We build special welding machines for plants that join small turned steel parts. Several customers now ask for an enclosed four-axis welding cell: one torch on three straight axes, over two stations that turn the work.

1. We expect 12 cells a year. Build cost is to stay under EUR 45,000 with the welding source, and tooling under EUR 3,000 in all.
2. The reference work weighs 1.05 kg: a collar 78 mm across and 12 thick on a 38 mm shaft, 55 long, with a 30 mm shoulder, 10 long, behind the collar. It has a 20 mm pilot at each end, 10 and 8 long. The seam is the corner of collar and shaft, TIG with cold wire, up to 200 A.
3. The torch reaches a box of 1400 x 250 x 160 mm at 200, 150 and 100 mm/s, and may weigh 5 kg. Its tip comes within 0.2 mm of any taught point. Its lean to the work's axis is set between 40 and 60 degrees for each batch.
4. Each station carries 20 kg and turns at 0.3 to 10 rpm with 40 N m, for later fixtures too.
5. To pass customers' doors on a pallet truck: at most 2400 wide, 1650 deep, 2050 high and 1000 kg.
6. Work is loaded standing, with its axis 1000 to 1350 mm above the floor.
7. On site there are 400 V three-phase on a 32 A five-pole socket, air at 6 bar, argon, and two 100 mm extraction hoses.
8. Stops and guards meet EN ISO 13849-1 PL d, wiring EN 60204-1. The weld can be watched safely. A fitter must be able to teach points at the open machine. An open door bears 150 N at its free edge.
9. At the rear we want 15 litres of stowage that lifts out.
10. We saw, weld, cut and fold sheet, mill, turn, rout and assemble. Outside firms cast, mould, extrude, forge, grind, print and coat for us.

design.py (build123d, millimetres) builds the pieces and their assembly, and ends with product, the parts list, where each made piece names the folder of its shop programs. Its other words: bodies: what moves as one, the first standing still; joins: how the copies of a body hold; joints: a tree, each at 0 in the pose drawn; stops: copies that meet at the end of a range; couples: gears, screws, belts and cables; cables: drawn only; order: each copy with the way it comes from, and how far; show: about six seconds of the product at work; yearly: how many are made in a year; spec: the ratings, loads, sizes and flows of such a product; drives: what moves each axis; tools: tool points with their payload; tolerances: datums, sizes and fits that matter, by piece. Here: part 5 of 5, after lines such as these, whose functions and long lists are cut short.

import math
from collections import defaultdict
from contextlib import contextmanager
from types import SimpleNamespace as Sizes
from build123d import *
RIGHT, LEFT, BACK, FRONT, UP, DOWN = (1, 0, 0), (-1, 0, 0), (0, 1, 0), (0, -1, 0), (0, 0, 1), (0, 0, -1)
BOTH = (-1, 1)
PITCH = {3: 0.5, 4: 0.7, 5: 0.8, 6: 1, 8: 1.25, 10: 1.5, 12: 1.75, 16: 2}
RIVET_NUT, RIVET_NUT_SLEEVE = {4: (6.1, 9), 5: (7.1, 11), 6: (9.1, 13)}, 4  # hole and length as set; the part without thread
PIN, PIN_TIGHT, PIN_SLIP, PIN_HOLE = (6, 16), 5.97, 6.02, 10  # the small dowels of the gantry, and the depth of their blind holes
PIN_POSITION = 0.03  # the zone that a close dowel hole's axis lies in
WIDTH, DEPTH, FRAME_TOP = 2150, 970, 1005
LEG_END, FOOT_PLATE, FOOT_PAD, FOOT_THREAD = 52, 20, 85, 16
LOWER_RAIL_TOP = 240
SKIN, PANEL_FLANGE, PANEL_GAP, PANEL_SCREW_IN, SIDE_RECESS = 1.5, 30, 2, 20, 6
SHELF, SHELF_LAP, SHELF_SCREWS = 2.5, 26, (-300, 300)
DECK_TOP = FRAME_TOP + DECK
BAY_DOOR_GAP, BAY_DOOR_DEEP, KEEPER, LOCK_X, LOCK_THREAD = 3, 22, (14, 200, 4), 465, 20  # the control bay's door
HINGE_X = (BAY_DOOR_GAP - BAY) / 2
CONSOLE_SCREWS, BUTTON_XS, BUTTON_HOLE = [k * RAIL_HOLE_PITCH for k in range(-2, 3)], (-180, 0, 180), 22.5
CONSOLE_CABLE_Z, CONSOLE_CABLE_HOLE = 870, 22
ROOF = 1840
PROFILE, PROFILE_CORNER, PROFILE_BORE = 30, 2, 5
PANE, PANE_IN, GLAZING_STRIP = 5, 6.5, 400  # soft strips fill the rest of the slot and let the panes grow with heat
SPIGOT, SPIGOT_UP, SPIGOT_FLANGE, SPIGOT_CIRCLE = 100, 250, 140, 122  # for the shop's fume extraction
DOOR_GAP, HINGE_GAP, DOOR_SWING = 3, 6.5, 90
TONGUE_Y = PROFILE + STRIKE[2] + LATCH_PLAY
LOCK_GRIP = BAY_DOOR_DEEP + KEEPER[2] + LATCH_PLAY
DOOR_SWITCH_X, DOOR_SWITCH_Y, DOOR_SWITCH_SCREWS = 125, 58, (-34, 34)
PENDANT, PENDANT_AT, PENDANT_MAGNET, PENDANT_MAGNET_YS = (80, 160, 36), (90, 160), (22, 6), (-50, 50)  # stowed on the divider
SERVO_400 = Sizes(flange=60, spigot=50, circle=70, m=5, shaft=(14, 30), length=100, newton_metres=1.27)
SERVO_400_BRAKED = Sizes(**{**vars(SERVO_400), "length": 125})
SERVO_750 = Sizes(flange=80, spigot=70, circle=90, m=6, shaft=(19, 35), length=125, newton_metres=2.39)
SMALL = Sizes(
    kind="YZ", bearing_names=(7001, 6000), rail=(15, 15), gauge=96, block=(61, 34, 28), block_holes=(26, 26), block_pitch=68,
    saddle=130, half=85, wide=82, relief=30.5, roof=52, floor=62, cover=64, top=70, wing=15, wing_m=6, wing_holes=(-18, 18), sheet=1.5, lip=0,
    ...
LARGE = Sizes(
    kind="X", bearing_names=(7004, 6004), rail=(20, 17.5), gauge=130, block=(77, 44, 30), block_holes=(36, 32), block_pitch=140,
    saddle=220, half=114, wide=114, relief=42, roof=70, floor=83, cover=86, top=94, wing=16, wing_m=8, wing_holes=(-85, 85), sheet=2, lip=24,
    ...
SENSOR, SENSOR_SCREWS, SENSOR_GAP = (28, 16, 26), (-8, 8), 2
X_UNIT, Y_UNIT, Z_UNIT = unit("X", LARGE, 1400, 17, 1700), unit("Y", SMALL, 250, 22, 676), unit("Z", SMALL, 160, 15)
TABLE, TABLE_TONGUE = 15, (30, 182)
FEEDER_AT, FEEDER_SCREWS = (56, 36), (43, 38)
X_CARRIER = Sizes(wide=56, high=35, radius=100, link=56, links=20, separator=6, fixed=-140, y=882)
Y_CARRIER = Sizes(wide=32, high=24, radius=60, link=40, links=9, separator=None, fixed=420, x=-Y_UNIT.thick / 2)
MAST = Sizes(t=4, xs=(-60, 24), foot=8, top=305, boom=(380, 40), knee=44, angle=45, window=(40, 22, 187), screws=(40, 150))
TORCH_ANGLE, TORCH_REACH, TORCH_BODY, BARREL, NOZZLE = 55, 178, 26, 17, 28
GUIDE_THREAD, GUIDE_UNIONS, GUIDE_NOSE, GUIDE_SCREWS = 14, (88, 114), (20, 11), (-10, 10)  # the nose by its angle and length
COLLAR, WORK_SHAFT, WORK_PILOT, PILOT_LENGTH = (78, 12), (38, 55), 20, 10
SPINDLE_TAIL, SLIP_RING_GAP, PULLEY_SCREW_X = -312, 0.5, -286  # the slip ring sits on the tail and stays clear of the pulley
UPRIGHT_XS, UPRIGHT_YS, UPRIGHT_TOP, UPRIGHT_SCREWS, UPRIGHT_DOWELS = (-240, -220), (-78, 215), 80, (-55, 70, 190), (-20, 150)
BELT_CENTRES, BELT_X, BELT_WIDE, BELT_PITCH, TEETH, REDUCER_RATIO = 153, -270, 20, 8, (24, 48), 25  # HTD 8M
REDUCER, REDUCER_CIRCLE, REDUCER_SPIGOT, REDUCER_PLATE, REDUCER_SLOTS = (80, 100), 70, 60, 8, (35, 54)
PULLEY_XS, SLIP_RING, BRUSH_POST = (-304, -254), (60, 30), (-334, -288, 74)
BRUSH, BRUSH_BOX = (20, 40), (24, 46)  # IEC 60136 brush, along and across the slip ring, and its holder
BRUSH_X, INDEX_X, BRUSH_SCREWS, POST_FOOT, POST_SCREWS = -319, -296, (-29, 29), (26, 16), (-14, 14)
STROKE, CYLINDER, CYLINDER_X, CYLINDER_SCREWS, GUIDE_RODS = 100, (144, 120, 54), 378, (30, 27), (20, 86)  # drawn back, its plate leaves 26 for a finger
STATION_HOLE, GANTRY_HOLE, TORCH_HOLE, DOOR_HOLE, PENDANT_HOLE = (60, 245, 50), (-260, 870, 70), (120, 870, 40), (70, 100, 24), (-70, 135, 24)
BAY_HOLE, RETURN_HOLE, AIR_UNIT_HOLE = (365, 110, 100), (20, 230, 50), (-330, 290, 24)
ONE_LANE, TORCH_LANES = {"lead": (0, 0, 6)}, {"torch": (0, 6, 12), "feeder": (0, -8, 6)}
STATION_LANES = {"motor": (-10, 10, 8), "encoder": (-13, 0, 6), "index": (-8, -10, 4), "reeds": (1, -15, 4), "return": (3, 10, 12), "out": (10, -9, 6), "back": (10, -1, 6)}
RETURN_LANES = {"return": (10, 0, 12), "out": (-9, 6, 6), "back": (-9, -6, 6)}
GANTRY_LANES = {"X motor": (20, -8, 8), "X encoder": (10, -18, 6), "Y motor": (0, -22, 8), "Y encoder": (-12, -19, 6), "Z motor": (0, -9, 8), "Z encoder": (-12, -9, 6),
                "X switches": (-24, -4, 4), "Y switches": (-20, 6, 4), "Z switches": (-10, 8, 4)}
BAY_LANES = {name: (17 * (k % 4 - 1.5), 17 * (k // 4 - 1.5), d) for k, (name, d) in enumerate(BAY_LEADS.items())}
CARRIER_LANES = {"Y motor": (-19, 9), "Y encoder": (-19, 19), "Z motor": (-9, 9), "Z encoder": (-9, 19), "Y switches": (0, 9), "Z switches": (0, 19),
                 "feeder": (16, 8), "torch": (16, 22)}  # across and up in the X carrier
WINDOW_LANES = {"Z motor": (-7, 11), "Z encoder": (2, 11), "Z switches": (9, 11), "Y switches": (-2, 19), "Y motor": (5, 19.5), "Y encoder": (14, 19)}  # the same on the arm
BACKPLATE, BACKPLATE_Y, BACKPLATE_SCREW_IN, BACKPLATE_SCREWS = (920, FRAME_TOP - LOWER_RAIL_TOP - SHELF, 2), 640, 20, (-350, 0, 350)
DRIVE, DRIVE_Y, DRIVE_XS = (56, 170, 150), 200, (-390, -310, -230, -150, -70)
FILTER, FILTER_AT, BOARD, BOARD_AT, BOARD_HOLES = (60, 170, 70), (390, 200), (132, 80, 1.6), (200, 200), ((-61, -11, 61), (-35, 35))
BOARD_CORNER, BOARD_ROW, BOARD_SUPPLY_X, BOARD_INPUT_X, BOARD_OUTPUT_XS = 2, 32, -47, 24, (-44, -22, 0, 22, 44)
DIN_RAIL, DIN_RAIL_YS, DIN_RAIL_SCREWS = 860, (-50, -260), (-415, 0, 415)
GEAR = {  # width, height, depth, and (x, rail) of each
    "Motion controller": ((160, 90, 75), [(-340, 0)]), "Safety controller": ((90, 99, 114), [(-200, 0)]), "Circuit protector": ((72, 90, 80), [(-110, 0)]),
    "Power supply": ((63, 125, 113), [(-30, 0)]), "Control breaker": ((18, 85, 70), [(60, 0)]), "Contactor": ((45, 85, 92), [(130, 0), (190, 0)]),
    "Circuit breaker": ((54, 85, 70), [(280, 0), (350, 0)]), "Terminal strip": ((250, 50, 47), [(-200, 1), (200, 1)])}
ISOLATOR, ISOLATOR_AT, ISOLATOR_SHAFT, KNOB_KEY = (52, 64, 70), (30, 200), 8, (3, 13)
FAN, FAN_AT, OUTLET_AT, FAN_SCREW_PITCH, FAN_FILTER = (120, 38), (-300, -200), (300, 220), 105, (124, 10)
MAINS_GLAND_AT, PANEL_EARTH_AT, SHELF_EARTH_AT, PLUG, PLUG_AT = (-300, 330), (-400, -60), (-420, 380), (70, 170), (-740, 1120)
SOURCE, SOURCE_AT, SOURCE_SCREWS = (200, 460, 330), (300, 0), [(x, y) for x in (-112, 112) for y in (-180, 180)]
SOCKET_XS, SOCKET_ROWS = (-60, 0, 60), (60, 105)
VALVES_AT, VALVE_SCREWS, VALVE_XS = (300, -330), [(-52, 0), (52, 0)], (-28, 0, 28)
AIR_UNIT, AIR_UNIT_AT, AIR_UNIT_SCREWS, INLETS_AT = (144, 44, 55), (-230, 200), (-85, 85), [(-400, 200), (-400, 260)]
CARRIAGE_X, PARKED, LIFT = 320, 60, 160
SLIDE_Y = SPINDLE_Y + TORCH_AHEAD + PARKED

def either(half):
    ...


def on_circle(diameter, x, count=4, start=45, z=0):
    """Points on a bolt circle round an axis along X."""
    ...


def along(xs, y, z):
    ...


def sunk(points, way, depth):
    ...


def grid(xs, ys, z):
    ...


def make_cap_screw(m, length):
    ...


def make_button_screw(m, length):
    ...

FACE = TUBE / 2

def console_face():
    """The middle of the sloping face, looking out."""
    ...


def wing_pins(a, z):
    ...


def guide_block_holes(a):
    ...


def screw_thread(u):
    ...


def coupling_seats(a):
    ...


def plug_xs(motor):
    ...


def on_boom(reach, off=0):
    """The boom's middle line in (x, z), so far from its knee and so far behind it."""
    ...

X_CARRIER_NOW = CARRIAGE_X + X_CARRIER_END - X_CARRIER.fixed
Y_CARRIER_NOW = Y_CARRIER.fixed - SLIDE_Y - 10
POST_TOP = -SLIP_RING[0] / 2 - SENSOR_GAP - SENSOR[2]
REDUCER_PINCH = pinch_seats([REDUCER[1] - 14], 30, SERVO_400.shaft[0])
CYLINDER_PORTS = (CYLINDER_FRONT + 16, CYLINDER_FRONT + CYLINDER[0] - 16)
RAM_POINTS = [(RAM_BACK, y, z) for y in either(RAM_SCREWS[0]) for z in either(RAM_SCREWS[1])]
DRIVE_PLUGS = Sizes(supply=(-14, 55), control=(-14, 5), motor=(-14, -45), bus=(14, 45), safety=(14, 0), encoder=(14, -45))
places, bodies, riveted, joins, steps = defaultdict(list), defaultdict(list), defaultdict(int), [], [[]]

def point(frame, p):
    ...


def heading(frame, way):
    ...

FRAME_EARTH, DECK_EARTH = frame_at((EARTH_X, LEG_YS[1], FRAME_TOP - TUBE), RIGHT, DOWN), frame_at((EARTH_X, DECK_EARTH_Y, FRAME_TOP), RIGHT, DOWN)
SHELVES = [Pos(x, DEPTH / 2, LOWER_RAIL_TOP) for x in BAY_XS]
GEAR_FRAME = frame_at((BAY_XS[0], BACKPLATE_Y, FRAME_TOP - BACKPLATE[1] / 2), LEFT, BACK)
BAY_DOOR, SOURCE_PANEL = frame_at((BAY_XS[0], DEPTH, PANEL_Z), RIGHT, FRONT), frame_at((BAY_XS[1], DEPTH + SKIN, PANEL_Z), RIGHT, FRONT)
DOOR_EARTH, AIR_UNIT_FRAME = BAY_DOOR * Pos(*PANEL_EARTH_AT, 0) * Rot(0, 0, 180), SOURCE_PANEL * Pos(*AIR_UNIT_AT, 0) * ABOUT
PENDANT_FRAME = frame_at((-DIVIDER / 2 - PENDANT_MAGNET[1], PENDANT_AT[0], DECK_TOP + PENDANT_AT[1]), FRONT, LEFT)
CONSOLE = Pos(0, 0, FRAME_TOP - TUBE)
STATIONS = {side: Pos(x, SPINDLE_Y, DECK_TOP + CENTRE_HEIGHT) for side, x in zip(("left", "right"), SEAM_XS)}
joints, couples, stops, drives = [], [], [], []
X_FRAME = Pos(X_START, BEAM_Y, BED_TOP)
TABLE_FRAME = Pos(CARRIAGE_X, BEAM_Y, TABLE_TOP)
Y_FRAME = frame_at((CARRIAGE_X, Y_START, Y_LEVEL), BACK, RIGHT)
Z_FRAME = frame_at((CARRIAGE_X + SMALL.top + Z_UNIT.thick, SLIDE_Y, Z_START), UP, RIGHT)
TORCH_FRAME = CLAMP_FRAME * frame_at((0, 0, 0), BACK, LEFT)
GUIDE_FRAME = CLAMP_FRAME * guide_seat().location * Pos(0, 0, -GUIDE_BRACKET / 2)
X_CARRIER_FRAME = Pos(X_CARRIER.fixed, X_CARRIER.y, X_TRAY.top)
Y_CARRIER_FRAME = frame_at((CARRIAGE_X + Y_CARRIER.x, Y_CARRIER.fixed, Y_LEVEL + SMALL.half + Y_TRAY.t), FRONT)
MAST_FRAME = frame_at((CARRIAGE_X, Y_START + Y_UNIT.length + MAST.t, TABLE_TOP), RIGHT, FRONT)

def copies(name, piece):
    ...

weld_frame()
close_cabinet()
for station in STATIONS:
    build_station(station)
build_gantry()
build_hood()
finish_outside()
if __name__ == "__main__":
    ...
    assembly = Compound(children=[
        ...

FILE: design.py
        *copies("Button screw M6x25", make_button_screw(6, 25)),  # Button screw M6x25
        *copies("Cap screw M3x6", make_cap_screw(3, 6)),  # Cap screw M3x6
        *copies("Cap screw M3x10", make_cap_screw(3, 10)),  # Cap screw M3x10
        *copies("Cap screw M3x25", make_cap_screw(3, 25)),  # Cap screw M3x25
        *copies("Cap screw M4x12", make_cap_screw(4, 12)),  # Cap screw M4x12
        *copies("Cap screw M4x16", make_cap_screw(4, 16)),  # Cap screw M4x16
        *copies("Cap screw M4x20", make_cap_screw(4, 20)),  # Cap screw M4x20
        *copies("Cap screw M4x25", make_cap_screw(4, 25)),  # Cap screw M4x25
        *copies("Cap screw M4x30", make_cap_screw(4, 30)),  # Cap screw M4x30
        *copies("Cap screw M4x60", make_cap_screw(4, 60)),  # Cap screw M4x60
        *copies("Cap screw M5x12", make_cap_screw(5, 12)),  # Cap screw M5x12
        *copies("Cap screw M5x16", make_cap_screw(5, 16)),  # Cap screw M5x16
        *copies("Cap screw M5x20", make_cap_screw(5, 20)),  # Cap screw M5x20
        *copies("Cap screw M5x30", make_cap_screw(5, 30)),  # Cap screw M5x30
        *copies("Cap screw M5x40", make_cap_screw(5, 40)),  # Cap screw M5x40
        *copies("Cap screw M5x50", make_cap_screw(5, 50)),  # Cap screw M5x50
        *copies("Cap screw M6x12", make_cap_screw(6, 12)),  # Cap screw M6x12
        *copies("Cap screw M6x16", make_cap_screw(6, 16)),  # Cap screw M6x16
        *copies("Cap screw M6x20", make_cap_screw(6, 20)),  # Cap screw M6x20
        *copies("Cap screw M6x25", make_cap_screw(6, 25)),  # Cap screw M6x25
        *copies("Cap screw M6x30", make_cap_screw(6, 30)),  # Cap screw M6x30
        *copies("Cap screw M6x35", make_cap_screw(6, 35)),  # Cap screw M6x35
        *copies("Cap screw M6x50", make_cap_screw(6, 50)),  # Cap screw M6x50
        *copies("Cap screw M6x55", make_cap_screw(6, 55)),  # Cap screw M6x55
        *copies("Cap screw M8x16", make_cap_screw(8, 16)),  # Cap screw M8x16
        *copies("Cap screw M8x20", make_cap_screw(8, 20)),  # Cap screw M8x20
        *copies("Cap screw M8x25", make_cap_screw(8, 25)),  # Cap screw M8x25
        *copies("Cap screw M8x30", make_cap_screw(8, 30)),  # Cap screw M8x30
        *copies("Cap screw M8x60", make_cap_screw(8, 60)),  # Cap screw M8x60
        *copies("Cap screw M10x20", make_cap_screw(10, 20)),  # Cap screw M10x20
        *copies("Cap screw M10x30", make_cap_screw(10, 30)),  # Cap screw M10x30
    ])

STEEL, SHEET, ALLOY = "mild steel S235", "steel DC01", "aluminium 6061-T6"
BEIGE, ANODISED, BLACKENED = "#b3ada1 paint", "#b4b9d2 aluminium", "blackened steel"
MATT, DARK_ANODISED = "#3d3b3a paint", "#5a5c62 aluminium"  # against the glare of the arc
WINDOW, SCREEN = "#300c0c clear", "#3c2020 plastic"  # welding screen: the doors let the work be watched, the rest is a darker shade


def made(material, finish, *names):
    return {name: {"folder": name.lower().replace(" ", "_"), "material": material, "finish": finish} for name in names}


def bought(name, finish, grams, threads=()):
    return {"bought": name, "finish": finish, "grams": grams, **({"threads": threads} if threads else {})}


def male(d, pitch, start, end):
    return {"male": True, "d": d, "pitch": pitch, "from": list(start), "to": list(end)}


def female(d, pitch, start, end):
    return {**male(d, pitch, start, end), "male": False}


def tapped(m, points, way, depth):
    return [female(m, PITCH[m], p, end) for p, end in zip(points, sunk(points, way, depth))]


def rivet_nut_thread(m):
    return tapped(m, [(0, 0, -RIVET_NUT_SLEEVE)], UP, RIVET_NUT[m][1] - RIVET_NUT_SLEEVE)


pieces = {
    **made(STEEL, BEIGE, "Front rail", "Rear rail", "End rail", "Cross rail", "Lower end rail", "Lower front rail", "Lower rear rail", "Lower door rail",
           "Leg", "Hinge leg", "Console leg", "Stub leg", "Door keeper", "Foot plate", "Bin leg", "Bin top rail", "Bin lower rail", "Bin cross rail",
           "Bin rail cap", "Rim rail", "Rim end", "Tub grip"),
    **made(STEEL, MATT, "Deck", "Gantry foot", "Gantry post", "Gantry beam", "X bed", "Stand foot", "Stand tube", "Stand top", "Y carrier tray",
           "Y carrier bracket", "Cable mast", "Left door stay", "Right door stay"),

    **made(SHEET, BEIGE, "Front panel", "Side panel", "Bin side panel", "Bin rear panel", "Control bay door", "Source bay panel", "Partition",
           "Control shelf", "Source shelf", "Tub", "Tub end", "Console", "Console end"),
    **made(SHEET, MATT, "Divider", "Belt guard", "X carrier tray"),
    **made("aluminium 6063-T6", ANODISED, "Front sill", "Rear sill", "Front head rail", "Rear head rail", "Side sill", "Side head rail", "Roof bar",
           "Post", "Door rail", "Door stile", "Lock stile"),
    **made("PC", WINDOW, "Door pane"),
    **made("PC", SCREEN, "Side pane", "Rear pane", "Roof pane"),
    **made("phosphor bronze", "bronze", "Pivot bush"),
    **made("stainless steel 304", "stainless steel", "Latch tongue", "Guide bracket", "Spatter tray", "Switch shim", "Cylinder shim", "Gantry shim",
           "X cover", "Y cover", "Z cover", "Y side guard", "Z side guard", "End guard"),
    **made("galvanised steel DX51D", "zinc steel", "Backplate"),
    **made(STEEL, BLACKENED, "Station plate", "Upright", "Reducer plate", "Fixture base", "Work rest", "Back block", "Front block", "X bearing cap",
           "YZ bearing cap"),
    **made(ALLOY, DARK_ANODISED, "Strike plate", "X table", "Y arm", "Gusset", "Z base", "Z plate", "Torch plate", "Tilt disc", "Torch clamp",
           "X saddle", "X nut housing", "X fixed block", "X idle block", "X motor plate", "YZ saddle", "YZ nut housing", "YZ fixed block",
           "YZ idle block", "YZ motor plate"),
    **made("rubber NBR", "black rubber", "X buffer", "YZ buffer"),
    **made("phenolic laminate", "brown plastic", "Torch sleeve", "Insulating bush", "Ram insulator", "Brush post"),
    **made("steel C45", "steel", "Cartridge", "Seal cover", "Spindle flange", "End washer", "Holder", "Ram", "Live centre", "Pivot pin"),
    **made("alloy steel 42CrMo4", "steel", "Spindle"),
    **made("copper", "copper", "Slip ring"),
    **made("FR4", "green plastic", "Output board"),
    "Levelling foot": bought("levelling foot M16 x 100, pad 85", "chrome", 330, [male(FOOT_THREAD, 2, (0, 0, 26), (0, 0, 100))]),
    "Start button": bought("push button head 22 mm, green", "#2f9a3e plastic", 20, [male(22, 1.5, (0, 0, 0), (0, 0, -14))]),
    "Stop button": bought("emergency stop head 22 mm, latching", "#8c1c20 plastic", 35, [male(22, 1.5, (0, 0, 0), (0, 0, -14))]),
    "Contact block": bought("collar with two contact blocks, 24 V 3 A", "black plastic", 35, [female(22, 1.5, (0, 0, 0), (0, 0, -14))]),
    "Handle rose": bought("quarter-turn lever handle with stops", ANODISED, 30, [male(10, 1, (PROFILE - 2, 0, 0), (TONGUE_Y - 0.1, 0, 0))]),
    "Handle lever": bought("quarter-turn lever handle with stops", ANODISED, 110, tapped(4, [(TONGUE_Y + 2.8, 0, 0)], RIGHT, 12)),
    "Slot nut": bought("T-slot nut M5, slot 6", "zinc steel", 6, tapped(5, [(0, 0, 1.5)], UP, 6.5)),
    "Door switch": bought("coded safety switch, two channels, 24 V", "yellow plastic", 150),
    "Door magnet": bought("coded actuator for a safety switch", "yellow plastic", 40),
    **{name: {**bought(f"membrane grommet {hole[2]} for {len(lanes)} leads, IP54", "black rubber", grams), "material": "rubber"} for name, hole, lanes, grams in (
        ("Station grommet", STATION_HOLE, STATION_LANES, 15), ("Gantry grommet", GANTRY_HOLE, GANTRY_LANES, 25), ("Torch grommet", TORCH_HOLE, TORCH_LANES, 12),
        ("Bay grommet", BAY_HOLE, BAY_LANES, 30), ("Return grommet", RETURN_HOLE, RETURN_LANES, 9))},
    "Door grommet": {**bought(f"membrane grommet {DOOR_HOLE[2]} for thick plate, IP54", "black rubber", 6), "material": "rubber"},
    "Air unit grommet": {**bought(f"membrane grommet {AIR_UNIT_HOLE[2]} for sheet, IP54", "black rubber", 3), "material": "rubber"},
    "Stay magnet": bought("holding magnet for slot 6, 100 N", "zinc steel", 28),
    "Hinge fixed leaf": bought("screw-on hinge 50 x 60, opens 180 degrees", "zinc steel", 65),
    "Hinge moving leaf": bought("screw-on hinge 50 x 60, opens 180 degrees", "zinc steel", 55),
    "Lock housing": bought("quarter-turn cabinet lock with stops", "chrome", 50, [male(LOCK_THREAD, 1.5, (0, 0, 0), (LOCK_GRIP - 0.1, 0, 0))]),
    "Lock spindle": bought("quarter-turn cabinet lock with stops", "chrome", 16, tapped(4, [(LOCK_GRIP + 2.8, 0, 0)], RIGHT, 12)),
    "Pendant": bought("handwheel pendant 24 V with three-position enabling switch, mode key, stop button and 3 m coiled lead", "yellow plastic", 600,
                      tapped(4, grid([0], PENDANT_MAGNET_YS, 0), DOWN, 8)),
    "Pendant magnet": bought("rubber-coated pot magnet 22 with stud M4, 50 N", "black rubber", 13, [male(4, PITCH[4], (0, 0, 0), (0, 0, 6))]),
    "X rail": bought("linear guide HGR20, X axis", "steel", 3675),
    "X guide block": bought("linear guide HGR20, X axis", "steel", 300, tapped(LARGE.block_screw[0], guide_block_holes(LARGE), UP, LARGE.block_screw[0] + 1.5)),
    "X ball screw": bought("ball screw SFU2510 C5, ends machined, X axis", "steel", 6140, [male(LARGE.bearing[0], 1, *along(screw_thread(X_UNIT), 0, 0))]),
    "X ball nut": bought("ball screw SFU2510 C5, ends machined, X axis", "steel", 450),
    "Y rail": bought("linear guide HGR15, Y axis", "steel", 595),
    "Y guide block": bought("linear guide HGR15, Y axis", "steel", 180, tapped(SMALL.block_screw[0], guide_block_holes(SMALL), UP, SMALL.block_screw[0] + 1.5)),
    "Y ball screw": bought("ball screw SFU1605 C5, ends machined, Y axis", "steel", 535, [male(SMALL.bearing[0], 1, *along(screw_thread(Y_UNIT), 0, 0))]),
    "Y ball nut": bought("ball screw SFU1605 C5, ends machined, Y axis", "steel", 160),
    "Z rail": bought("linear guide HGR15, Z axis", "steel", 470),
    "Z guide block": bought("linear guide HGR15, Z axis", "steel", 180, tapped(SMALL.block_screw[0], guide_block_holes(SMALL), UP, SMALL.block_screw[0] + 1.5)),
    "Z ball screw": bought("ball screw SFU1605 C5, ends machined, Z axis", "steel", 395, [male(SMALL.bearing[0], 1, *along(screw_thread(Z_UNIT), 0, 0))]),
    "Z ball nut": bought("ball screw SFU1605 C5, ends machined, Z axis", "steel", 160),
    "X locknut": bought("precision locknut M20x1", BLACKENED, 35, [female(20, 1, (0, 0, 0), (LARGE.locknut[1], 0, 0))]),
    "X circlip": {**bought("circlip DIN 471 20", BLACKENED, 1), "flexible": True},
    "X coupling": bought("claw coupling with clamping hubs, 17 x 19", "aluminium", 150, tapped(LARGE.pinch_screw[0], sunk(coupling_seats(LARGE), UP, 3.6), UP, LARGE.pinch_screw[1] - 3)),
    "YZ locknut": bought("precision locknut M12x1", BLACKENED, 13, [female(12, 1, (0, 0, 0), (SMALL.locknut[1], 0, 0))]),
    "YZ circlip": {**bought("circlip DIN 471 10", BLACKENED, 0.4), "flexible": True},
    "YZ coupling": bought("claw coupling with clamping hubs, 10 x 14", "aluminium", 55, tapped(SMALL.pinch_screw[0], sunk(coupling_seats(SMALL), UP, 3.6), UP, SMALL.pinch_screw[1] - 3)),
    "Bearing 7001 inner ring": bought("angular contact ball bearing 7001", "steel", 8),
    "Bearing 7001 outer ring": bought("angular contact ball bearing 7001", "steel", 12),
    "Bearing 7004 inner ring": bought("angular contact ball bearing 7004", "steel", 26),
    "Bearing 7004 outer ring": bought("angular contact ball bearing 7004", "steel", 40),
    "Bearing 6000 inner ring": {"bought": "BEARING 6000"},
    "Bearing 6000 outer ring": {"bought": "BEARING 6000"},
    "Bearing 6004 inner ring": {"bought": "BEARING 6004"},
    "Bearing 6004 outer ring": {"bought": "BEARING 6004"},
    "Bearing 6002 inner ring": {"bought": "BEARING 6002"},
    "Bearing 6002 outer ring": {"bought": "BEARING 6002"},
    "Bearing 30208 inner ring": bought("tapered roller bearing 30208", "steel", 168),
    "Bearing 30208 outer ring": bought("tapered roller bearing 30208", "steel", 252),
    "Servo 400 W": bought("AC servo motor 400 W, 1.27 N m, 230 V 2.6 A, safety-rated multi-turn absolute encoder", "black paint", 1150),
    "Servo shaft 14": bought("AC servo motor 400 W, 1.27 N m, 230 V 2.6 A, safety-rated multi-turn absolute encoder", "steel", 108),
    "Braked servo 400 W": bought("AC servo motor 400 W with 24 V brake, 1.27 N m, 230 V 2.6 A, safety-rated multi-turn absolute encoder", "black paint", 1620),
    "Braked servo shaft": bought("AC servo motor 400 W with 24 V brake, 1.27 N m, 230 V 2.6 A, safety-rated multi-turn absolute encoder", "steel", 108),
    "Servo 750 W": bought("AC servo motor 750 W, 2.39 N m, 230 V 4.4 A, safety-rated multi-turn absolute encoder", "black paint", 2350),
    "Servo shaft 19": bought("AC servo motor 750 W, 2.39 N m, 230 V 4.4 A, safety-rated multi-turn absolute encoder", "steel", 210),
    "Proximity switch": bought("inductive proximity switch 24 V PNP, 5 mm on all metals", "orange plastic", 30),
    "Torch": bought("TIG machine torch 200 A, gas-cooled", "dark grey plastic", 650),
    "Wire guide": bought("cold wire guide M10x1 for 1.0 wire, insulated by its liner and a ceramic tip", "dark grey paint", 130, [male(10, 1, (0, 0, 0), (0, 0, GUIDE_THREAD))]),
    "Wire feeder": bought("cold wire feeder 24 V 40 W with 1 kg spool, run by the welding source", "blue paint", 3500),
    **{f"{axis} carrier {which} end": bought(f"cable carrier {kind}, R{c.radius}, {c.links} links of {c.link} between its end brackets", "black plastic", grams)
       for axis, kind, c, grams in (("X", "30 x 50 with separators", X_CARRIER, 26), ("Y", "20 x 25", Y_CARRIER, 11)) for which in ("fixed", "moving")},
    "Lip seal": {**bought("radial shaft seal DIN 3760 40 x 55 x 7", "black rubber", 15), "material": "rubber NBR"},
    "Key": bought("parallel key DIN 6885 A 10 x 8 x 28", "steel", 16),
    "Workpiece": {**bought("collared shaft, the work", "steel", 1050), "prop": True},
    "Spindle pulley": bought("timing pulley HTD 8M, 48 teeth, with bore, keyway, thread and flat to order", "aluminium", 750, tapped(6, [(PULLEY_SCREW_X, SLIP_RING[0] / 2, 0)], BACK, 10)),
    "Drive pulley": bought("timing pulley HTD 8M, 24 teeth, bore 20 with keyway", "aluminium", 190, tapped(6, [(BELT_X, 0, 26)], UP, 13)),
    "Belt": {**bought("timing belt HTD 600-8M-20", "black rubber", 70), "material": "rubber"},
    "Reducer case": bought("planetary gearbox PLE80, 25:1, with clamping input and keyed output", "dark grey paint", 1900, tapped(6, on_circle(REDUCER_CIRCLE, 0, start=0), LEFT, 12) + tapped(5, on_circle(SERVO_400.circle, REDUCER[1]), RIGHT, 14)),
    "Reducer output": bought("planetary gearbox PLE80, 25:1, with clamping input and keyed output", "steel", 500),
    "Reducer input": bought("planetary gearbox PLE80, 25:1, with clamping input and keyed output", "steel", 170, tapped(3, sunk(REDUCER_PINCH, UP, 3.6), UP, 7)),
    "Return brush": bought("welding return brush 200 A, 20 x 40, in a spring holder", "brass", 220),
    "Cylinder body": bought("guided air cylinder 40 x 100 with flow limiters, pilot-operated check valves and two reed switches", "aluminium", 1900),
    "Cylinder slide": bought("guided air cylinder 40 x 100 with flow limiters, pilot-operated check valves and two reed switches", "steel", 1600, tapped(6, RAM_POINTS, LEFT, 12)),
    "Servo drive 750 W": bought("servo drive 230 V 750 W, 14 A peak, 24 V control supply, with safe stop, safe torque off, safely limited speed and safe brake control", "dark grey plastic", 1300),
    "Servo drive 400 W": bought("servo drive 230 V 400 W, 9 A peak, 24 V control supply, with safe stop, safe torque off, safely limited speed and safe brake control", "dark grey plastic", 1000),
    "Mains filter": bought("mains filter 3 x 400 V 16 A", "zinc steel", 900),
    "DIN rail": bought("top-hat rail EN 60715 35 x 7.5", "zinc steel", 290),
    "Wiring duct": bought("slotted wiring duct 40 x 40", "grey plastic", 250),
    "Motion controller": bought("motion controller 24 V 15 W, EtherCAT, 32 inputs and outputs, with rail clip", "dark grey plastic", 500),
    "Safety controller": bought("programmable safety controller 24 V, PL e, 12 two-channel inputs and 8 outputs, with rail clip", "yellow plastic", 450),
    "Circuit protector": bought("electronic circuit protector 24 V, six channels of 2 A, with rail clip", "grey plastic", 180),
    "Control breaker": bought("circuit breaker 1 x 6 A, with rail clip", "white plastic", 120),
    "Power supply": bought("power supply 230 V to 24 V 10 A with fuse, with rail clip", "aluminium", 1000),
    "Contactor": bought("contactor 3 x 32 A with mirror contact, coil 24 V, with rail clip", "light grey plastic", 580),
    "Circuit breaker": bought("circuit breaker 3 x 16 A, with rail clip", "white plastic", 350),
    "Terminal strip": bought("terminal blocks 4 mm2 with earth terminals, with rail clip", "grey plastic", 400),
    "Fan": bought("fan 120 mm 24 V 6 W", "black plastic", 280),
    "Fan filter": bought("filter cassette 120 mm with mat, IP54", "light grey plastic", 70),
    "Mains gland": bought("cable gland M25x1.5", "grey plastic", 20, [male(25, 1.5, (0, 0, 0), (0, 0, -12))]),
    "Gland nut M25": bought("gland nut M25x1.5", "grey plastic", 4, [female(25, 1.5, (0, 0, 0), (0, 0, 6))]),
    "Hose coupling": bought("bulkhead hose coupling M16x1.5", "brass", 45, [male(16, 1.5, (0, 0, 0), (0, 0, -12))]),
    "Mains plug": bought("mains plug IEC 60309, 400 V 32 A, five poles", "red plastic", 260),
    "Isolator knob": bought("lockable knob for a main switch, 22 mm, with door interlock", "red plastic", 60, [male(22, 1.5, (0, 0, 0), (0, 0, -14))]),
    "Knob nut M22": bought("mounting nut M22x1.5", "black plastic", 3, [female(22, 1.5, (0, 0, 0), (0, 0, 6))]),
    "Isolator": bought("main switch 3 x 400 V 32 A with extension shaft", "grey plastic", 340),
    "Welding source": bought("TIG welding source 400 V, 200 A, lift-arc start, with gas inlet, feeder socket and two-channel weld inhibit", "blue paint", 18000),
    "Valve block": bought("valve block, two 5/3 air valves that exhaust at rest and a gas valve with flow switch, 24 V 3 W", "aluminium", 900),
    "Air unit": bought("air service unit G1/4: lockable shut-off valve, filter regulator, safe exhaust valve 24 V 3 W with pressure switch", "grey paint", 1300),
    "Dowel": {"bought": "ISO2338 8x20"},
    "Small dowel": {"bought": "ISO2338 6x16"},
    "Set screw M5x20": {"bought": "ISO4026 M5x20"},
    "Set screw M6x10": {"bought": "ISO4026 M6x10"},
    "Set screw M10x16": {"bought": "ISO4026 M10x16"},
    "Set screw M6x12": {"bought": "ISO4026 M6x12"},
    "Standoff": {"bought": "STANDOFF M3x10"},
    "Washer M4": {"bought": "ISO7089 M4"},
    "Lock nut M4": {"bought": "ISO10511 M4"},
    "Thin nut M10x1": {"bought": "ISO4035 M10x1"},
    "Thin nut M16x1.5": {"bought": "ISO4035 M16x1.5"},
    "Thin nut M20x1.5": {"bought": "ISO4035 M20x1.5"},
    "Thick washer M6": bought("washer DIN 7349 6.4", "zinc steel", 4.5),
    "Thick washer M8": bought("washer DIN 7349 8.4", "zinc steel", 9),
    "Lock washer M6": bought("serrated lock washer DIN 6798 A 6.4", "zinc steel", 0.4),
    "Earth lug": bought("ring lug DIN 46234 6-6 for the earth wire", "copper", 2),
    "Earth stud": {"bought": "STUD M6x16"},
    "Nut M6": {"bought": "ISO4032 M6"},
    "Press nut M5": bought("self-clinching nut M5", "zinc steel", 1.5, tapped(5, [(0, 0, 3)], UP, 4.8)),
    "Wide washer M6": bought("washer ISO 7093 6", "zinc steel", 3),
    "Insulating sleeve M6": bought("flanged insulating sleeve for M6, 8 x 9, of glass-epoxy laminate", "green plastic", 0.6),
    "Wedge washer M10": bought("wedge-locking washer pair M10", "zinc steel", 2.2),
    "Preload shim": bought("shim ring 70 x 80 x 0.5", "steel", 4.6),
    "Rivet nut M4": bought("blind rivet nut M4, flush head", "zinc steel", 1.2, rivet_nut_thread(4)),
    "Rivet nut M5": bought("blind rivet nut M5, flush head", "zinc steel", 1.8, rivet_nut_thread(5)),
    "Rivet nut M6": bought("blind rivet nut M6, flush head", "zinc steel", 3.7, rivet_nut_thread(6)),
    "Glazing strip": {**bought("clip-on glazing channel for 5 mm panes, 400 long", "black rubber", 11), "material": "rubber EPDM"},
    "Fume spigot": bought("flanged duct spigot 100", "zinc steel", 170),
    "Leg grommet": {**bought(f"open grommet {CONSOLE_CABLE_HOLE}", "black rubber", 3), "material": "rubber"},
    **{name: {"bought": f"{standard} {name.split()[-1]}"} for name in places for head, standard in (("Cap screw", "ISO4762"), ("Button screw", "ISO7380")) if name.startswith(head)},
}

# Supply rails:
#   3 x 400 V, N, PE, 32 A: plug, 5 x 4 mm2 cord, gland in the floor, main switch, two contactors in series, two 16 A breakers. One breaker feeds the
#     welding source (200 A to the torch, back by the brushes), the other the filter and the five servo drives (230 V, 16 A a phase).
#   230 V, 6 A, ahead of the contactors: control breaker, 24 V supply.
#   24 V, 10 A, through six 2 A channels of the circuit protector: motion controller with its switches; safety controller with doors and pendant;
#     its outputs; control supply of the gantry's drives; of the spindles' drives; fan. So drives, encoders and bus stay alive after any stop.
#   24 V, 2 A from the source's feeder socket: the wire feeder. The source starts and paces it with the arc, at the speed that the controller sets.
#   Air, 6 bar: shut-off valve, regulator, safe exhaust valve, valve block, cylinders. Argon: gas valve, welding source, torch lead.
#   Earth: the terminal strip on the bare backplate, and from it a wire each to frame, deck, shelf and door.
# Drives, from the rear's left: X (750 W, 14 A peak), Y, Z, left and right spindle (400 W, 9 A peak). Each motor has a 4 x 1.5 mm2 cable and a
# shielded encoder cable; the Z cable also carries the brake's pair (0.3 A) from its drive's safe brake output. The board's five outputs work the
# four coils of the rams' valves and the gas valve (0.13 A each), by one cable from the terminal strip.
# The two limit switches of an axis share one four-core cable to the controller's inputs, as do the two reed switches of a cylinder and the two
# start buttons, which only start a cycle; the index and gas flow switches have one each.
# The safety controller reads the stop buttons, both door switches, and the pendant's key and enabling switch, each on two channels, and tells the
# motion controller what it does:
#   An open door: the weld inhibit opens (no arc, no wire), the drives brake and lose their torque, the Z brake closes, the board loses its supply
#     and the air is dumped. The check valves keep each ram where it stands, so a ram moves only with both doors shut.
#   A stop button: the same, and both contactors drop, which takes the mains from the welding source and the drives.
#   Key at set-up: the doors may be open. The axes move only while the enabling switch is held half way, and each drive holds its axis under
#     30 mm/s or 2 rpm by its safe encoder. Arc, wire and rams stay off.
POWER, SIGNAL, SENSE, WELD, AIR, MAINS, CORD, EARTH = ((8, "orange plastic"), (6, "#5c4a8c plastic"), (4, "grey plastic"), (12, "black rubber"),
                                                       (6, "blue plastic"), (12, "black rubber"), (16, "black rubber"), (4, "yellow plastic"))
LINER = (5, "white plastic")
cables = []


def cable(kind, *runs):
    """runs are (body, corners): the cable is tied down along each, and hangs free from one to the next."""
    (d, finish), through = kind, []
    for body, corners in runs:
        corners = [Vector(c) for c in corners]
        for k, (a, b) in enumerate(zip(corners, corners[1:])):
            way, ends = (b - a).normalized(), (k > 0, k < len(corners) - 2)
            bend = min(4 * d, ((b - a).length - 2) / max(sum(ends), 1))
            for spot in (a + way * bend * ends[0], b - way * bend * ends[1]):
                through.append([body, [round(v, 1) for v in spot], [round(v, 3) for v in way]])
    cables.append({"d": d, "finish": finish, "through": through})


def gear_point(x, y, z):
    return tuple(point(GEAR_FRAME, (x, y, z)))


def terminal(name, way=0, row=1, copy=0):
    """A screw terminal in the upper or lower row of a piece of rail gear."""
    (wide, high, deep), spots = GEAR[name]
    return gear_point(spots[copy][0] + (way - (wide // 12 - 1) / 2) * 11, DIN_RAIL_YS[spots[copy][1]] + row * (high / 2 - 7), 0.7 * deep)


def plug(drive, name):
    x, y = getattr(DRIVE_PLUGS, name)
    return gear_point(DRIVE_XS[drive] + x, DRIVE_Y + y, DRIVE[2] + 12)


def board_terminal(x, row):
    return gear_point(BOARD_AT[0] + x, BOARD_AT[1] + row * BOARD_ROW, 22 - BACKPLATE[2] + BOARD[2])


def out_to(start, y):
    return [start, (start[0], y, start[2])]


def link(kind, a, b, y=850):
    cable(kind, ("frame", out_to(a, y) + out_to(b, y)[::-1]))


def crossing(hole, lane):
    """Through the partition, from the source bay into the control bay."""
    return [point(places["Partition"][0], (hole[0] + lane[0], hole[1] + lane[1], z)) for z in either(-70)]


def from_source_bay(kind, run, lane, end):
    near, far = crossing(BAY_HOLE, BAY_LANES[lane])
    cable(kind, ("frame", [*run, near, far, *out_to(end, far[1])[::-1]]))


def past_backplate(kind, run, end):
    """From the front of the control bay, between backplate and partition."""
    x, z = -FACE - 16, run[-1][2]
    cable(kind, ("frame", [*run, (x, BACKPLATE_Y - 90, z), (x, 890, z), *out_to(end, 890)[::-1]]))


def safety(way, row):
    return terminal("Safety controller", way, row)


SOCKETS = {name: point(SHELVES[1], (SOURCE_AT[0] + x, SOURCE_AT[1] + SOURCE[1] / 2 + 14, SHELF + SOURCE[2] - down))
           for down, row in zip(SOCKET_ROWS, (("torch", "return", "supply"), ("feeder", "control", "inhibit"))) for x, name in zip(SOCKET_XS, row)}
VALVES = [point(SHELVES[1], (VALVES_AT[0] + x, VALVES_AT[1], SHELF)) for x in VALVE_XS]


def wire_mains():
    (x, y, _), floor = point(SHELVES[0], (*MAINS_GLAND_AT, 0)), PLUG[0] / 2
    switch = {(i, row): gear_point(ISOLATOR_AT[0] + 16 * i, ISOLATOR_AT[1] + 22 * row, ISOLATOR[2]) for i in (-1, 0, 1) for row in BOTH}
    cable(CORD, ("frame", [(*PLUG_AT, floor), (x, PLUG_AT[1], floor), (x, y, floor), (x, y, 690), *out_to(switch[0, 1], y)[::-1]]))
    link(EARTH, switch[1, 1], terminal("Terminal strip", 18, 1, 1), 880)
    link(MAINS, switch[0, -1], terminal("Contactor", 1), 770)
    link(MAINS, terminal("Contactor", 1, -1), terminal("Contactor", 1, -1, 1), 770)
    for k in range(2):
        link(MAINS, terminal("Contactor", 1, 1, 1), terminal("Circuit breaker", 1, 1, k), 760 + 15 * k)
    from_source_bay(MAINS, out_to(SOCKETS["supply"], 830), "source supply", terminal("Circuit breaker", 1, -1, 1))
    filter_in, filter_out = (gear_point(FILTER_AT[0], FILTER_AT[1] + y, FILTER[2] + 12) for y in either(FILTER[1] / 2 - 14))
    link(POWER, terminal("Circuit breaker", 1, -1), filter_in, 795)
    link(POWER, filter_out, plug(4, "supply"))
    link(SIGNAL, switch[-1, -1], terminal("Control breaker"), 790)
    link(SIGNAL, terminal("Control breaker", 0, -1), terminal("Power supply", 3, -1), 790)
    x, y, z = point(SHELVES[0], (SHELF_EARTH_AT[0] + 20, SHELF_EARTH_AT[1], SHELF + 3.7))
    cable(EARTH, ("frame", [*out_to(terminal("Terminal strip", 12, -1, 1), 780), (x + 50, y, z + 30), (x + 25, y, z), (x, y, z)]))
    for way, at in enumerate((FRAME_EARTH, DECK_EARTH)):
        (x, y, z), lane = point(at, (20, 0, 3.7)), 852 + 8 * way
        cable(EARTH, ("frame", [*out_to(terminal("Terminal strip", 8 + 2 * way, 1, 1), lane), (x + 40, lane, 900), (x + 40, y, z), (x, y, z)]))
    # Earth wire and fan lead cross to the door in a loop that hangs along its hinge
    for kind, start, (x, y, z) in ((EARTH, terminal("Terminal strip", 14, -1, 1), (PANEL_EARTH_AT[0] - 20, PANEL_EARTH_AT[1], SKIN + 3.7)),
                                   (SENSE, terminal("Circuit protector", 5, -1), (FAN_AT[0] - FAN[0] / 2, FAN_AT[1], 12))):
        tied = [point(BAY_DOOR, (HINGE_X + 30, y + up, BAY_DOOR_DEEP + 12)) for up in (360, 320)]
        on_door = [(HINGE_X + 5, y + up, 2 * BAY_DOOR_DEEP) for up in (150, 110)] + [(x - 35, y + 50, z), (x - 35, y, z), (x, y, z)]
        cable(kind, ("frame", [*out_to(start, 900), *tied]), ("bay door", [point(BAY_DOOR, p) for p in on_door]))


def wire_controls():
    link(SIGNAL, terminal("Power supply", 0), terminal("Circuit protector", 5), 785)
    link(SIGNAL, terminal("Power supply", 0, -1), terminal("Terminal strip", 19), 790)
    for way, user in enumerate((terminal("Motion controller", 12, -1), safety(5, -1), safety(6, -1), plug(2, "control"), plug(3, "control"))):
        link(SENSE, terminal("Circuit protector", way, -1), user, 775 + 5 * way + 40 * (way > 2))
    link(SIGNAL, terminal("Motion controller", 12), plug(4, "bus"), 838)
    link(SIGNAL, safety(0, 1), plug(4, "safety"), 828)
    for drive in range(4):
        for kind, name, y in ((POWER, "supply", 845), (SIGNAL, "bus", 832), (SIGNAL, "safety", 828), (SENSE, "control", 820)):
            if (drive, name) != (2, "control"):
                link(kind, plug(drive, name), plug(drive + 1, name), y)
    link(SENSE, safety(1, 1), terminal("Motion controller", 10), 775)
    link(SENSE, safety(2, 1), board_terminal(BOARD_SUPPLY_X, -1), 803)
    for k in range(2):
        link(SENSE, safety(5 + k, 1), terminal("Contactor", 0, 1, k), 785 + 8 * k)
    from_source_bay(SENSE, out_to(SOCKETS["inhibit"], 800), "source inhibit", safety(3, 1))
    from_source_bay(SIGNAL, out_to(SOCKETS["control"], 815), "source control", terminal("Motion controller", 0, -1))
    link(SENSE, terminal("Motion controller", 11), board_terminal(BOARD_INPUT_X, -1), 812)
    for way, x in enumerate(BOARD_OUTPUT_XS):
        link(SENSE, board_terminal(x, 1), terminal("Terminal strip", way, 1, 1), 750)


def wire_valves():
    (x, y, z), over = VALVES[1], LOWER_RAIL_TOP + SOURCE[2] + 70
    from_source_bay(SIGNAL, [(x, y + 45, z + 40), (x, y + 75, z + 40), (x, y + 75, over)], "valves", terminal("Terminal strip", 2, -1, 1))
    air, gas = ([point(SOURCE_PANEL, (*at, depth)) for depth in (12, 55)] for at in INLETS_AT)
    cable(AIR, ("frame", [*air, (x - 300, air[1][1], 400), (x - 300, y + 16, z + 11), (x - 60, y + 16, z + 11)]))
    outlet = [point(AIR_UNIT_FRAME, (AIR_UNIT[0] / 2 + out, 0, AIR_UNIT[2] / 2 + 2)) for out in (0, 30)]
    cable(AIR, ("frame", outlet), ("frame", [point(SOURCE_PANEL, (*INLETS_AT[0], depth)) for depth in (-50, -25)]))
    coil = [point(AIR_UNIT_FRAME, (AIR_UNIT[0] / 3, AIR_UNIT[1] / 2 + 20, out)) for out in (AIR_UNIT[2] / 2 + 17, 80)]
    from_source_bay(SIGNAL, coil + [point(SOURCE_PANEL, (*AIR_UNIT_HOLE[:2], depth)) for depth in (-80, 80)], "air unit", safety(4, 1))
    x, y, z = VALVES[2]
    from_source_bay(SENSE, [(x + 11, y + 35, z + 40), (x + 40, y + 35, z + 40), (x + 40, y + 35, over)], "gas flow", terminal("Motion controller", 3, -1))
    cable(AIR, ("frame", [*gas, (x - 250, gas[1][1], over + 60), (x, y + 25, over + 60), (x, y + 25, z + 70)]))
    cable(AIR, ("frame", [(x, y, z + 70), (x, y, 480), (x, DEPTH / 2 + SOURCE_AT[1] - SOURCE[1] / 2, 480)]))


def wire_guards():
    face = CONSOLE * console_face().location
    for s in BOTH:
        cable(SENSE, ("frame", [point(face, (s * (BUTTON_XS[2] - 19), 0, -28)), point(face, (s * 19, 0, -28))]))
        x, z = s * DOOR_HOLE[0], DECK_TOP + 36
        run = [(s * DOOR_SWITCH_X, DOOR_SWITCH_Y + 12.5, z), (s * DOOR_SWITCH_X, DOOR_HOLE[1], z), (x, DOOR_HOLE[1], z), (x, DOOR_HOLE[1], 930)]
        past_backplate(SIGNAL, run, safety(1, -1)) if s < 0 else from_source_bay(SIGNAL, run, "door", safety(2, -1))
    for x, lane, end in ((-3, "stop", safety(0, -1)), (3, "start", terminal("Motion controller", 2, -1))):
        from_source_bay(SENSE, [point(face, (x, 0, -SKIN - 36)), (x, -16, CONSOLE_CABLE_Z), (x, 200, CONSOLE_CABLE_Z)], lane, end)
    x, y, z = point(PENDANT_FRAME, (0, -PENDANT[1] / 2 - 14, PENDANT[2] / 2))
    past_backplate(SIGNAL, [(x, y, z), (x, y, z - 30), (*PENDANT_HOLE[:2], z - 30), (*PENDANT_HOLE[:2], 920)], safety(3, -1))


def wire_station(side, drive, valve):
    f, (x, y, _) = STATIONS[side], STATION_HOLE
    motor, plugs = UPRIGHT_XS[0] + REDUCER[1], BELT_CENTRES + SERVO_400.flange / 2 + 12
    ports = [[(valve[0], valve[1] + along_valve, z) for z in (760, valve[2] + 70)] for along_valve in (0, 25)]
    leads = {"motor": (POWER, (motor + plug_xs(SERVO_400)[0], plugs, 0), plug(drive, "motor")),
             "encoder": (SIGNAL, (motor + plug_xs(SERVO_400)[1], plugs, 0), plug(drive, "encoder")),
             "index": (SENSE, (INDEX_X, SENSOR[0] / 2, POST_TOP + 13), terminal("Motion controller", drive)),
             "reeds": (SENSE, (CYLINDER_X, CYLINDER[1] / 2, 15), terminal("Motion controller", 5 + drive)),
             "return": (WELD, (BRUSH_X, BRUSH_BOX[1] / 2, POST_TOP + 14), [(500, 785, 700), *out_to(SOCKETS["return"], 785)[::-1]]),
             "out": (AIR, (CYLINDER_PORTS[1], CYLINDER[1] / 2 + 18, 0), ports[0]), "back": (AIR, (CYLINDER_PORTS[0], CYLINDER[1] / 2 + 18, 0), ports[1])}
    for k, (name, (kind, start, end)) in enumerate(leads.items()):
        i, j, _ = STATION_LANES[name]
        across = crossing(RETURN_HOLE, RETURN_LANES[name])[::-1] if side == "left" and name in RETURN_LANES else []
        run = [point(f, p) for p in (start, (start[0], y + j, start[2]), (x + i, y + j, -110))]
        run.append((*run[-1][:2], across[0][2] if across else 908 - 12 * k))
        if name in RETURN_LANES:
            cable(kind, ("frame", [*run, *across, *end]))
        elif side == "left":
            past_backplate(kind, run, end)
        else:
            from_source_bay(kind, run, name, end)


def chain_switches(u, f, body):
    """Joins an axis's two switches, and returns the way out of each, toward the base's ends."""
    f, y, z, (near, far) = f * Pos(0, 0, u.shim), u.sensor_y, SENSOR[2] - 6, u.sensors
    cable(SENSE, (body, [point(f, p) for p in ((near + 14, y, z), (far - 14, y, z))]))
    return [[point(f, (x + s * out, y, z)) for out in (14, 45)] for s, x in zip(BOTH, u.sensors)]


def through_carrier(c, at, now, y, z):
    """The ways through the fixed and the moving end of a carrier, in a lane."""
    top = 2 * c.radius + c.high - z
    return [point(at, p) for p in ((-40, y, z), (c.link, y, z))], [point(at, p) for p in ((now + c.link, y, top), (now, y, top))]

def wire_gantry():
    def rise(start, hole, lane, z):
        x, y = hole[0] + lane[0], hole[1] + lane[1]
        return [*out_to(start, y), (x, y, 930), (x, y, z)]

    def motor_plug(u, f, motor, k, side=1):
        return [point(f, (u.face + plug_xs(motor)[k], side * (motor.flange / 2 + out), u.size.centre)) for out in (12 + 45, 12)]

    def to_table(below, name, x):
        """The run up to the X carrier, and the start of the run on the table, to where it turns up behind the mast."""
        fixed, moving = through_carrier(X_CARRIER, X_CARRIER_FRAME, X_CARRIER_NOW, *CARRIER_LANES[name])
        return ("frame", [*below, (below[-1][0], *fixed[0][1:]), fixed[1]]), [moving[0], (CARRIAGE_X + x, *moving[1][1:])]

    def to_arm(start, name):
        """Up the mast and through its window, onto the arm's tray."""
        across, up = WINDOW_LANES[name]
        x, _, z = point(Y_CARRIER_FRAME, (0, across, up))
        below, table = to_table(rise(start, GANTRY_HOLE, GANTRY_LANES[name], 1100), name, x - CARRIAGE_X)
        return below, [*table, (x, table[-1][1], z)], x, z

    def to_slide(kind, start, name, end):
        below, arm, _, _ = to_arm(start, name)
        fixed, moving = through_carrier(Y_CARRIER, Y_CARRIER_FRAME, Y_CARRIER_NOW, *WINDOW_LANES[name])
        y = SLIDE_Y + 90
        cable(kind, below, ("X axis", [*arm, fixed[1]]), ("Y axis", [moving[0], (moving[1][0], y, moving[1][2]), (end[0][0], y, end[0][2]), *end]))

    def on_mast(reach, off, level):
        x, z = on_boom(reach, off)
        return point(MAST_FRAME, (x, level, z))

    for k, (kind, name) in enumerate(((POWER, "motor"), (SIGNAL, "encoder"))):
        end, z = motor_plug(X_UNIT, X_FRAME, SERVO_750, k), 1100 + 14 * k
        cable(kind, ("frame", [*rise(plug(0, name), GANTRY_HOLE, GANTRY_LANES[f"X {name}"], z), (*end[0][:2], z), *end]))
        below, arm, x, z = to_arm(plug(1, name), f"Y {name}")
        _, end = motor_plug(Y_UNIT, Y_FRAME, SERVO_400, k)
        cable(kind, below, ("X axis", [*arm, (x, end[1] + 50, z), (*end[:2], z), end]))
        to_slide(kind, plug(2, name), f"Z {name}", motor_plug(Z_UNIT, Z_FRAME, SERVO_400_BRAKED, k, -1)[1:])
    out, _ = chain_switches(X_UNIT, X_FRAME, "frame")
    below = rise(terminal("Motion controller", 5), GANTRY_HOLE, GANTRY_LANES["X switches"], 1040)
    cable(SENSE, ("frame", [*below, (out[1][0], *below[-1][1:]), (out[1][0], below[-1][1], out[1][2]), *out[::-1]]))
    _, out = chain_switches(Y_UNIT, Y_FRAME, "X axis")
    below, arm, x, z = to_arm(terminal("Motion controller", 6), "Y switches")
    cable(SENSE, below, ("X axis", [*arm, (x, out[1][1], z), (*out[1][:2], z), *out[::-1]]))
    _, out = chain_switches(Z_UNIT, Z_FRAME, "Y axis")
    to_slide(SENSE, terminal("Motion controller", 7), "Z switches", [(CARRIAGE_X + SMALL.top + 8, *out[1][1:]), *out[::-1]])

    # Torch lead and feeder cable come from the source bay, and have their own compartment of the carrier
    def from_source(name, z, turn, x):
        below, y = rise(SOCKETS[name], TORCH_HOLE, TORCH_LANES[name], z), X_CARRIER.y + CARRIER_LANES[name][0]
        return to_table([*below, (turn, y, z)], name, x)

    below, table = from_source("feeder", 1045, -200, 30)
    x, y, z = point(TABLE_FRAME, (FEEDER_AT[0], FEEDER_AT[1] + FEEDER_SCREWS[1] + 16, 110))
    cable(SIGNAL, below, ("X axis", [*table, (x, table[-1][1], z), (x, y, z)]))
    (reach, deep), off = MAST.boom, (MAST.t + WELD[0]) / 2
    below, table = from_source("torch", 1070, -225, MAST.xs[0] + 12)
    mast = [point(MAST_FRAME, (MAST.xs[0] + 12, level, -WELD[0] / 2)) for level in (110, MAST.top - deep / 2)]
    boom = [point(MAST_FRAME, (MAST.knee + 40, MAST.top - deep / 2, -WELD[0] / 2)), *[on_mast(r, off, MAST.top - deep / 2) for r in (160, reach)]]
    cable(WELD, below, ("X axis", [*table, *mast, *boom]), ("torch tilt", [point(TORCH_FRAME, (x, 0, 0)) for x in (130, 96)]))
    outlet = [point(TABLE_FRAME, (FEEDER_AT[0] + x, FEEDER_AT[1], 128)) for x in (38, 60)]
    cable(LINER, ("X axis", outlet), ("X axis", [on_mast(r, 0, MAST.top - deep - LINER[0] / 2) for r in (reach - 40, reach)]),
          ("torch tilt", [point(GUIDE_FRAME, (0, 0, z)) for z in (60, GUIDE_THREAD)]))
    for c, at, now, on, moves in ((X_CARRIER, X_CARRIER_FRAME, X_CARRIER_NOW, "frame", "X axis"), (Y_CARRIER, Y_CARRIER_FRAME, Y_CARRIER_NOW, "X axis", "Y axis")):
        fixed, moving = through_carrier(c, at, now, 0, c.high / 2)
        cables.append({"d": c.high - 5, "finish": "black plastic", "through": [[on, fixed[1], heading(at, RIGHT)], [moves, moving[0], heading(at, LEFT)]]})


wire_mains()
wire_controls()
wire_valves()
wire_guards()
for k, station in enumerate(STATIONS):
    wire_station(station, 3 + k, VALVES[k])
wire_gantry()

TIP = point(TORCH_FRAME, (-TORCH_REACH, 0, 0))
STAND_OFF = 6  # from the electrode to the seam, along the torch


def at_seam(side):
    """The X and Z values that bring the torch to a station's seam."""
    lean = math.radians(TORCH_ANGLE)
    x, _, z = point(STATIONS[side], (STAND_OFF * math.cos(lean), 0, WORK_SHAFT[0] / 2 + STAND_OFF * math.sin(lean)))
    return round(x - TIP[0], 1), round(z - TIP[2], 1)


def approach(side):
    x, z = at_seam(side)
    return [{"move": {"X axis": x, "Y axis": -PARKED}, "seconds": 0.6}, {"move": {"Z axis": z}, "seconds": 0.4}]


def turn_once(side):
    return [{"move": {f"{side} spindle": 370, f"{side} centre": 370}, "seconds": 1, "steady": True}, {"move": {"Z axis": 0}, "seconds": 0.3}]


def both(joint_name, value, seconds):
    return {"move": {f"{side} {joint_name}": value for side in STATIONS}, "seconds": seconds}


show = [both("door handle", 90, 0.2), both("door", DOOR_SWING, 0.5), *approach("left"), *turn_once("left"), {"move": {"X axis": -500, "Y axis": 60}, "seconds": 0.4},
        *approach("right"), both("door", 0, 0.5), both("door handle", 0, 0.2), *turn_once("right"), both("tailstock", 60, 0.3)]

product = {
    "name": "Enclosed four-axis welding cell",
    "yearly": 12,
    "pieces": pieces,
    "bodies": dict(bodies),
    "joins": joins,
    "joints": joints,
    "stops": stops,
    "couples": couples,
    "drives": drives,
    "tools": [{"on": "Torch-1", "at": TIP, "payload_kg": 5}],
    "cables": cables,
    "order": steps[0],
    "show": show,
    # The two dowels between X saddle and table stand far apart, so their holes are held to a close position.
    "tolerances": {name: {"features": [{"at": list(p), "position": PIN_POSITION} for p in wing_pins(LARGE, z)]}
                   for name, z in (("X saddle", LARGE.top - PIN_HOLE / 2), ("X table", TABLE / 2))},
    "spec": {"grams": 750000, "size": [WIDTH, None, ROOF], "volts": 400,
             "loads": [{"on": "Torch-1", "newtons": 50, "way": list(DOWN), "at": TIP}, {"on": "Holder-1", "newtons": 200, "way": list(DOWN)},
                       {"joint": "left spindle", "newton_metres": 40}, {"joint": "left door", "newtons": 150}],
             # Compressed air and argon run only in bought hoses and units; the fume leaves through the rear panes.
             "flows": [{"of": "air", "bar": 0, "in": point(at, (0, 0, PANE - 1)), "out": point(at, (0, 0, -40)), "bore": SPIGOT - 10} for at in places["Fume spigot"]]},
}
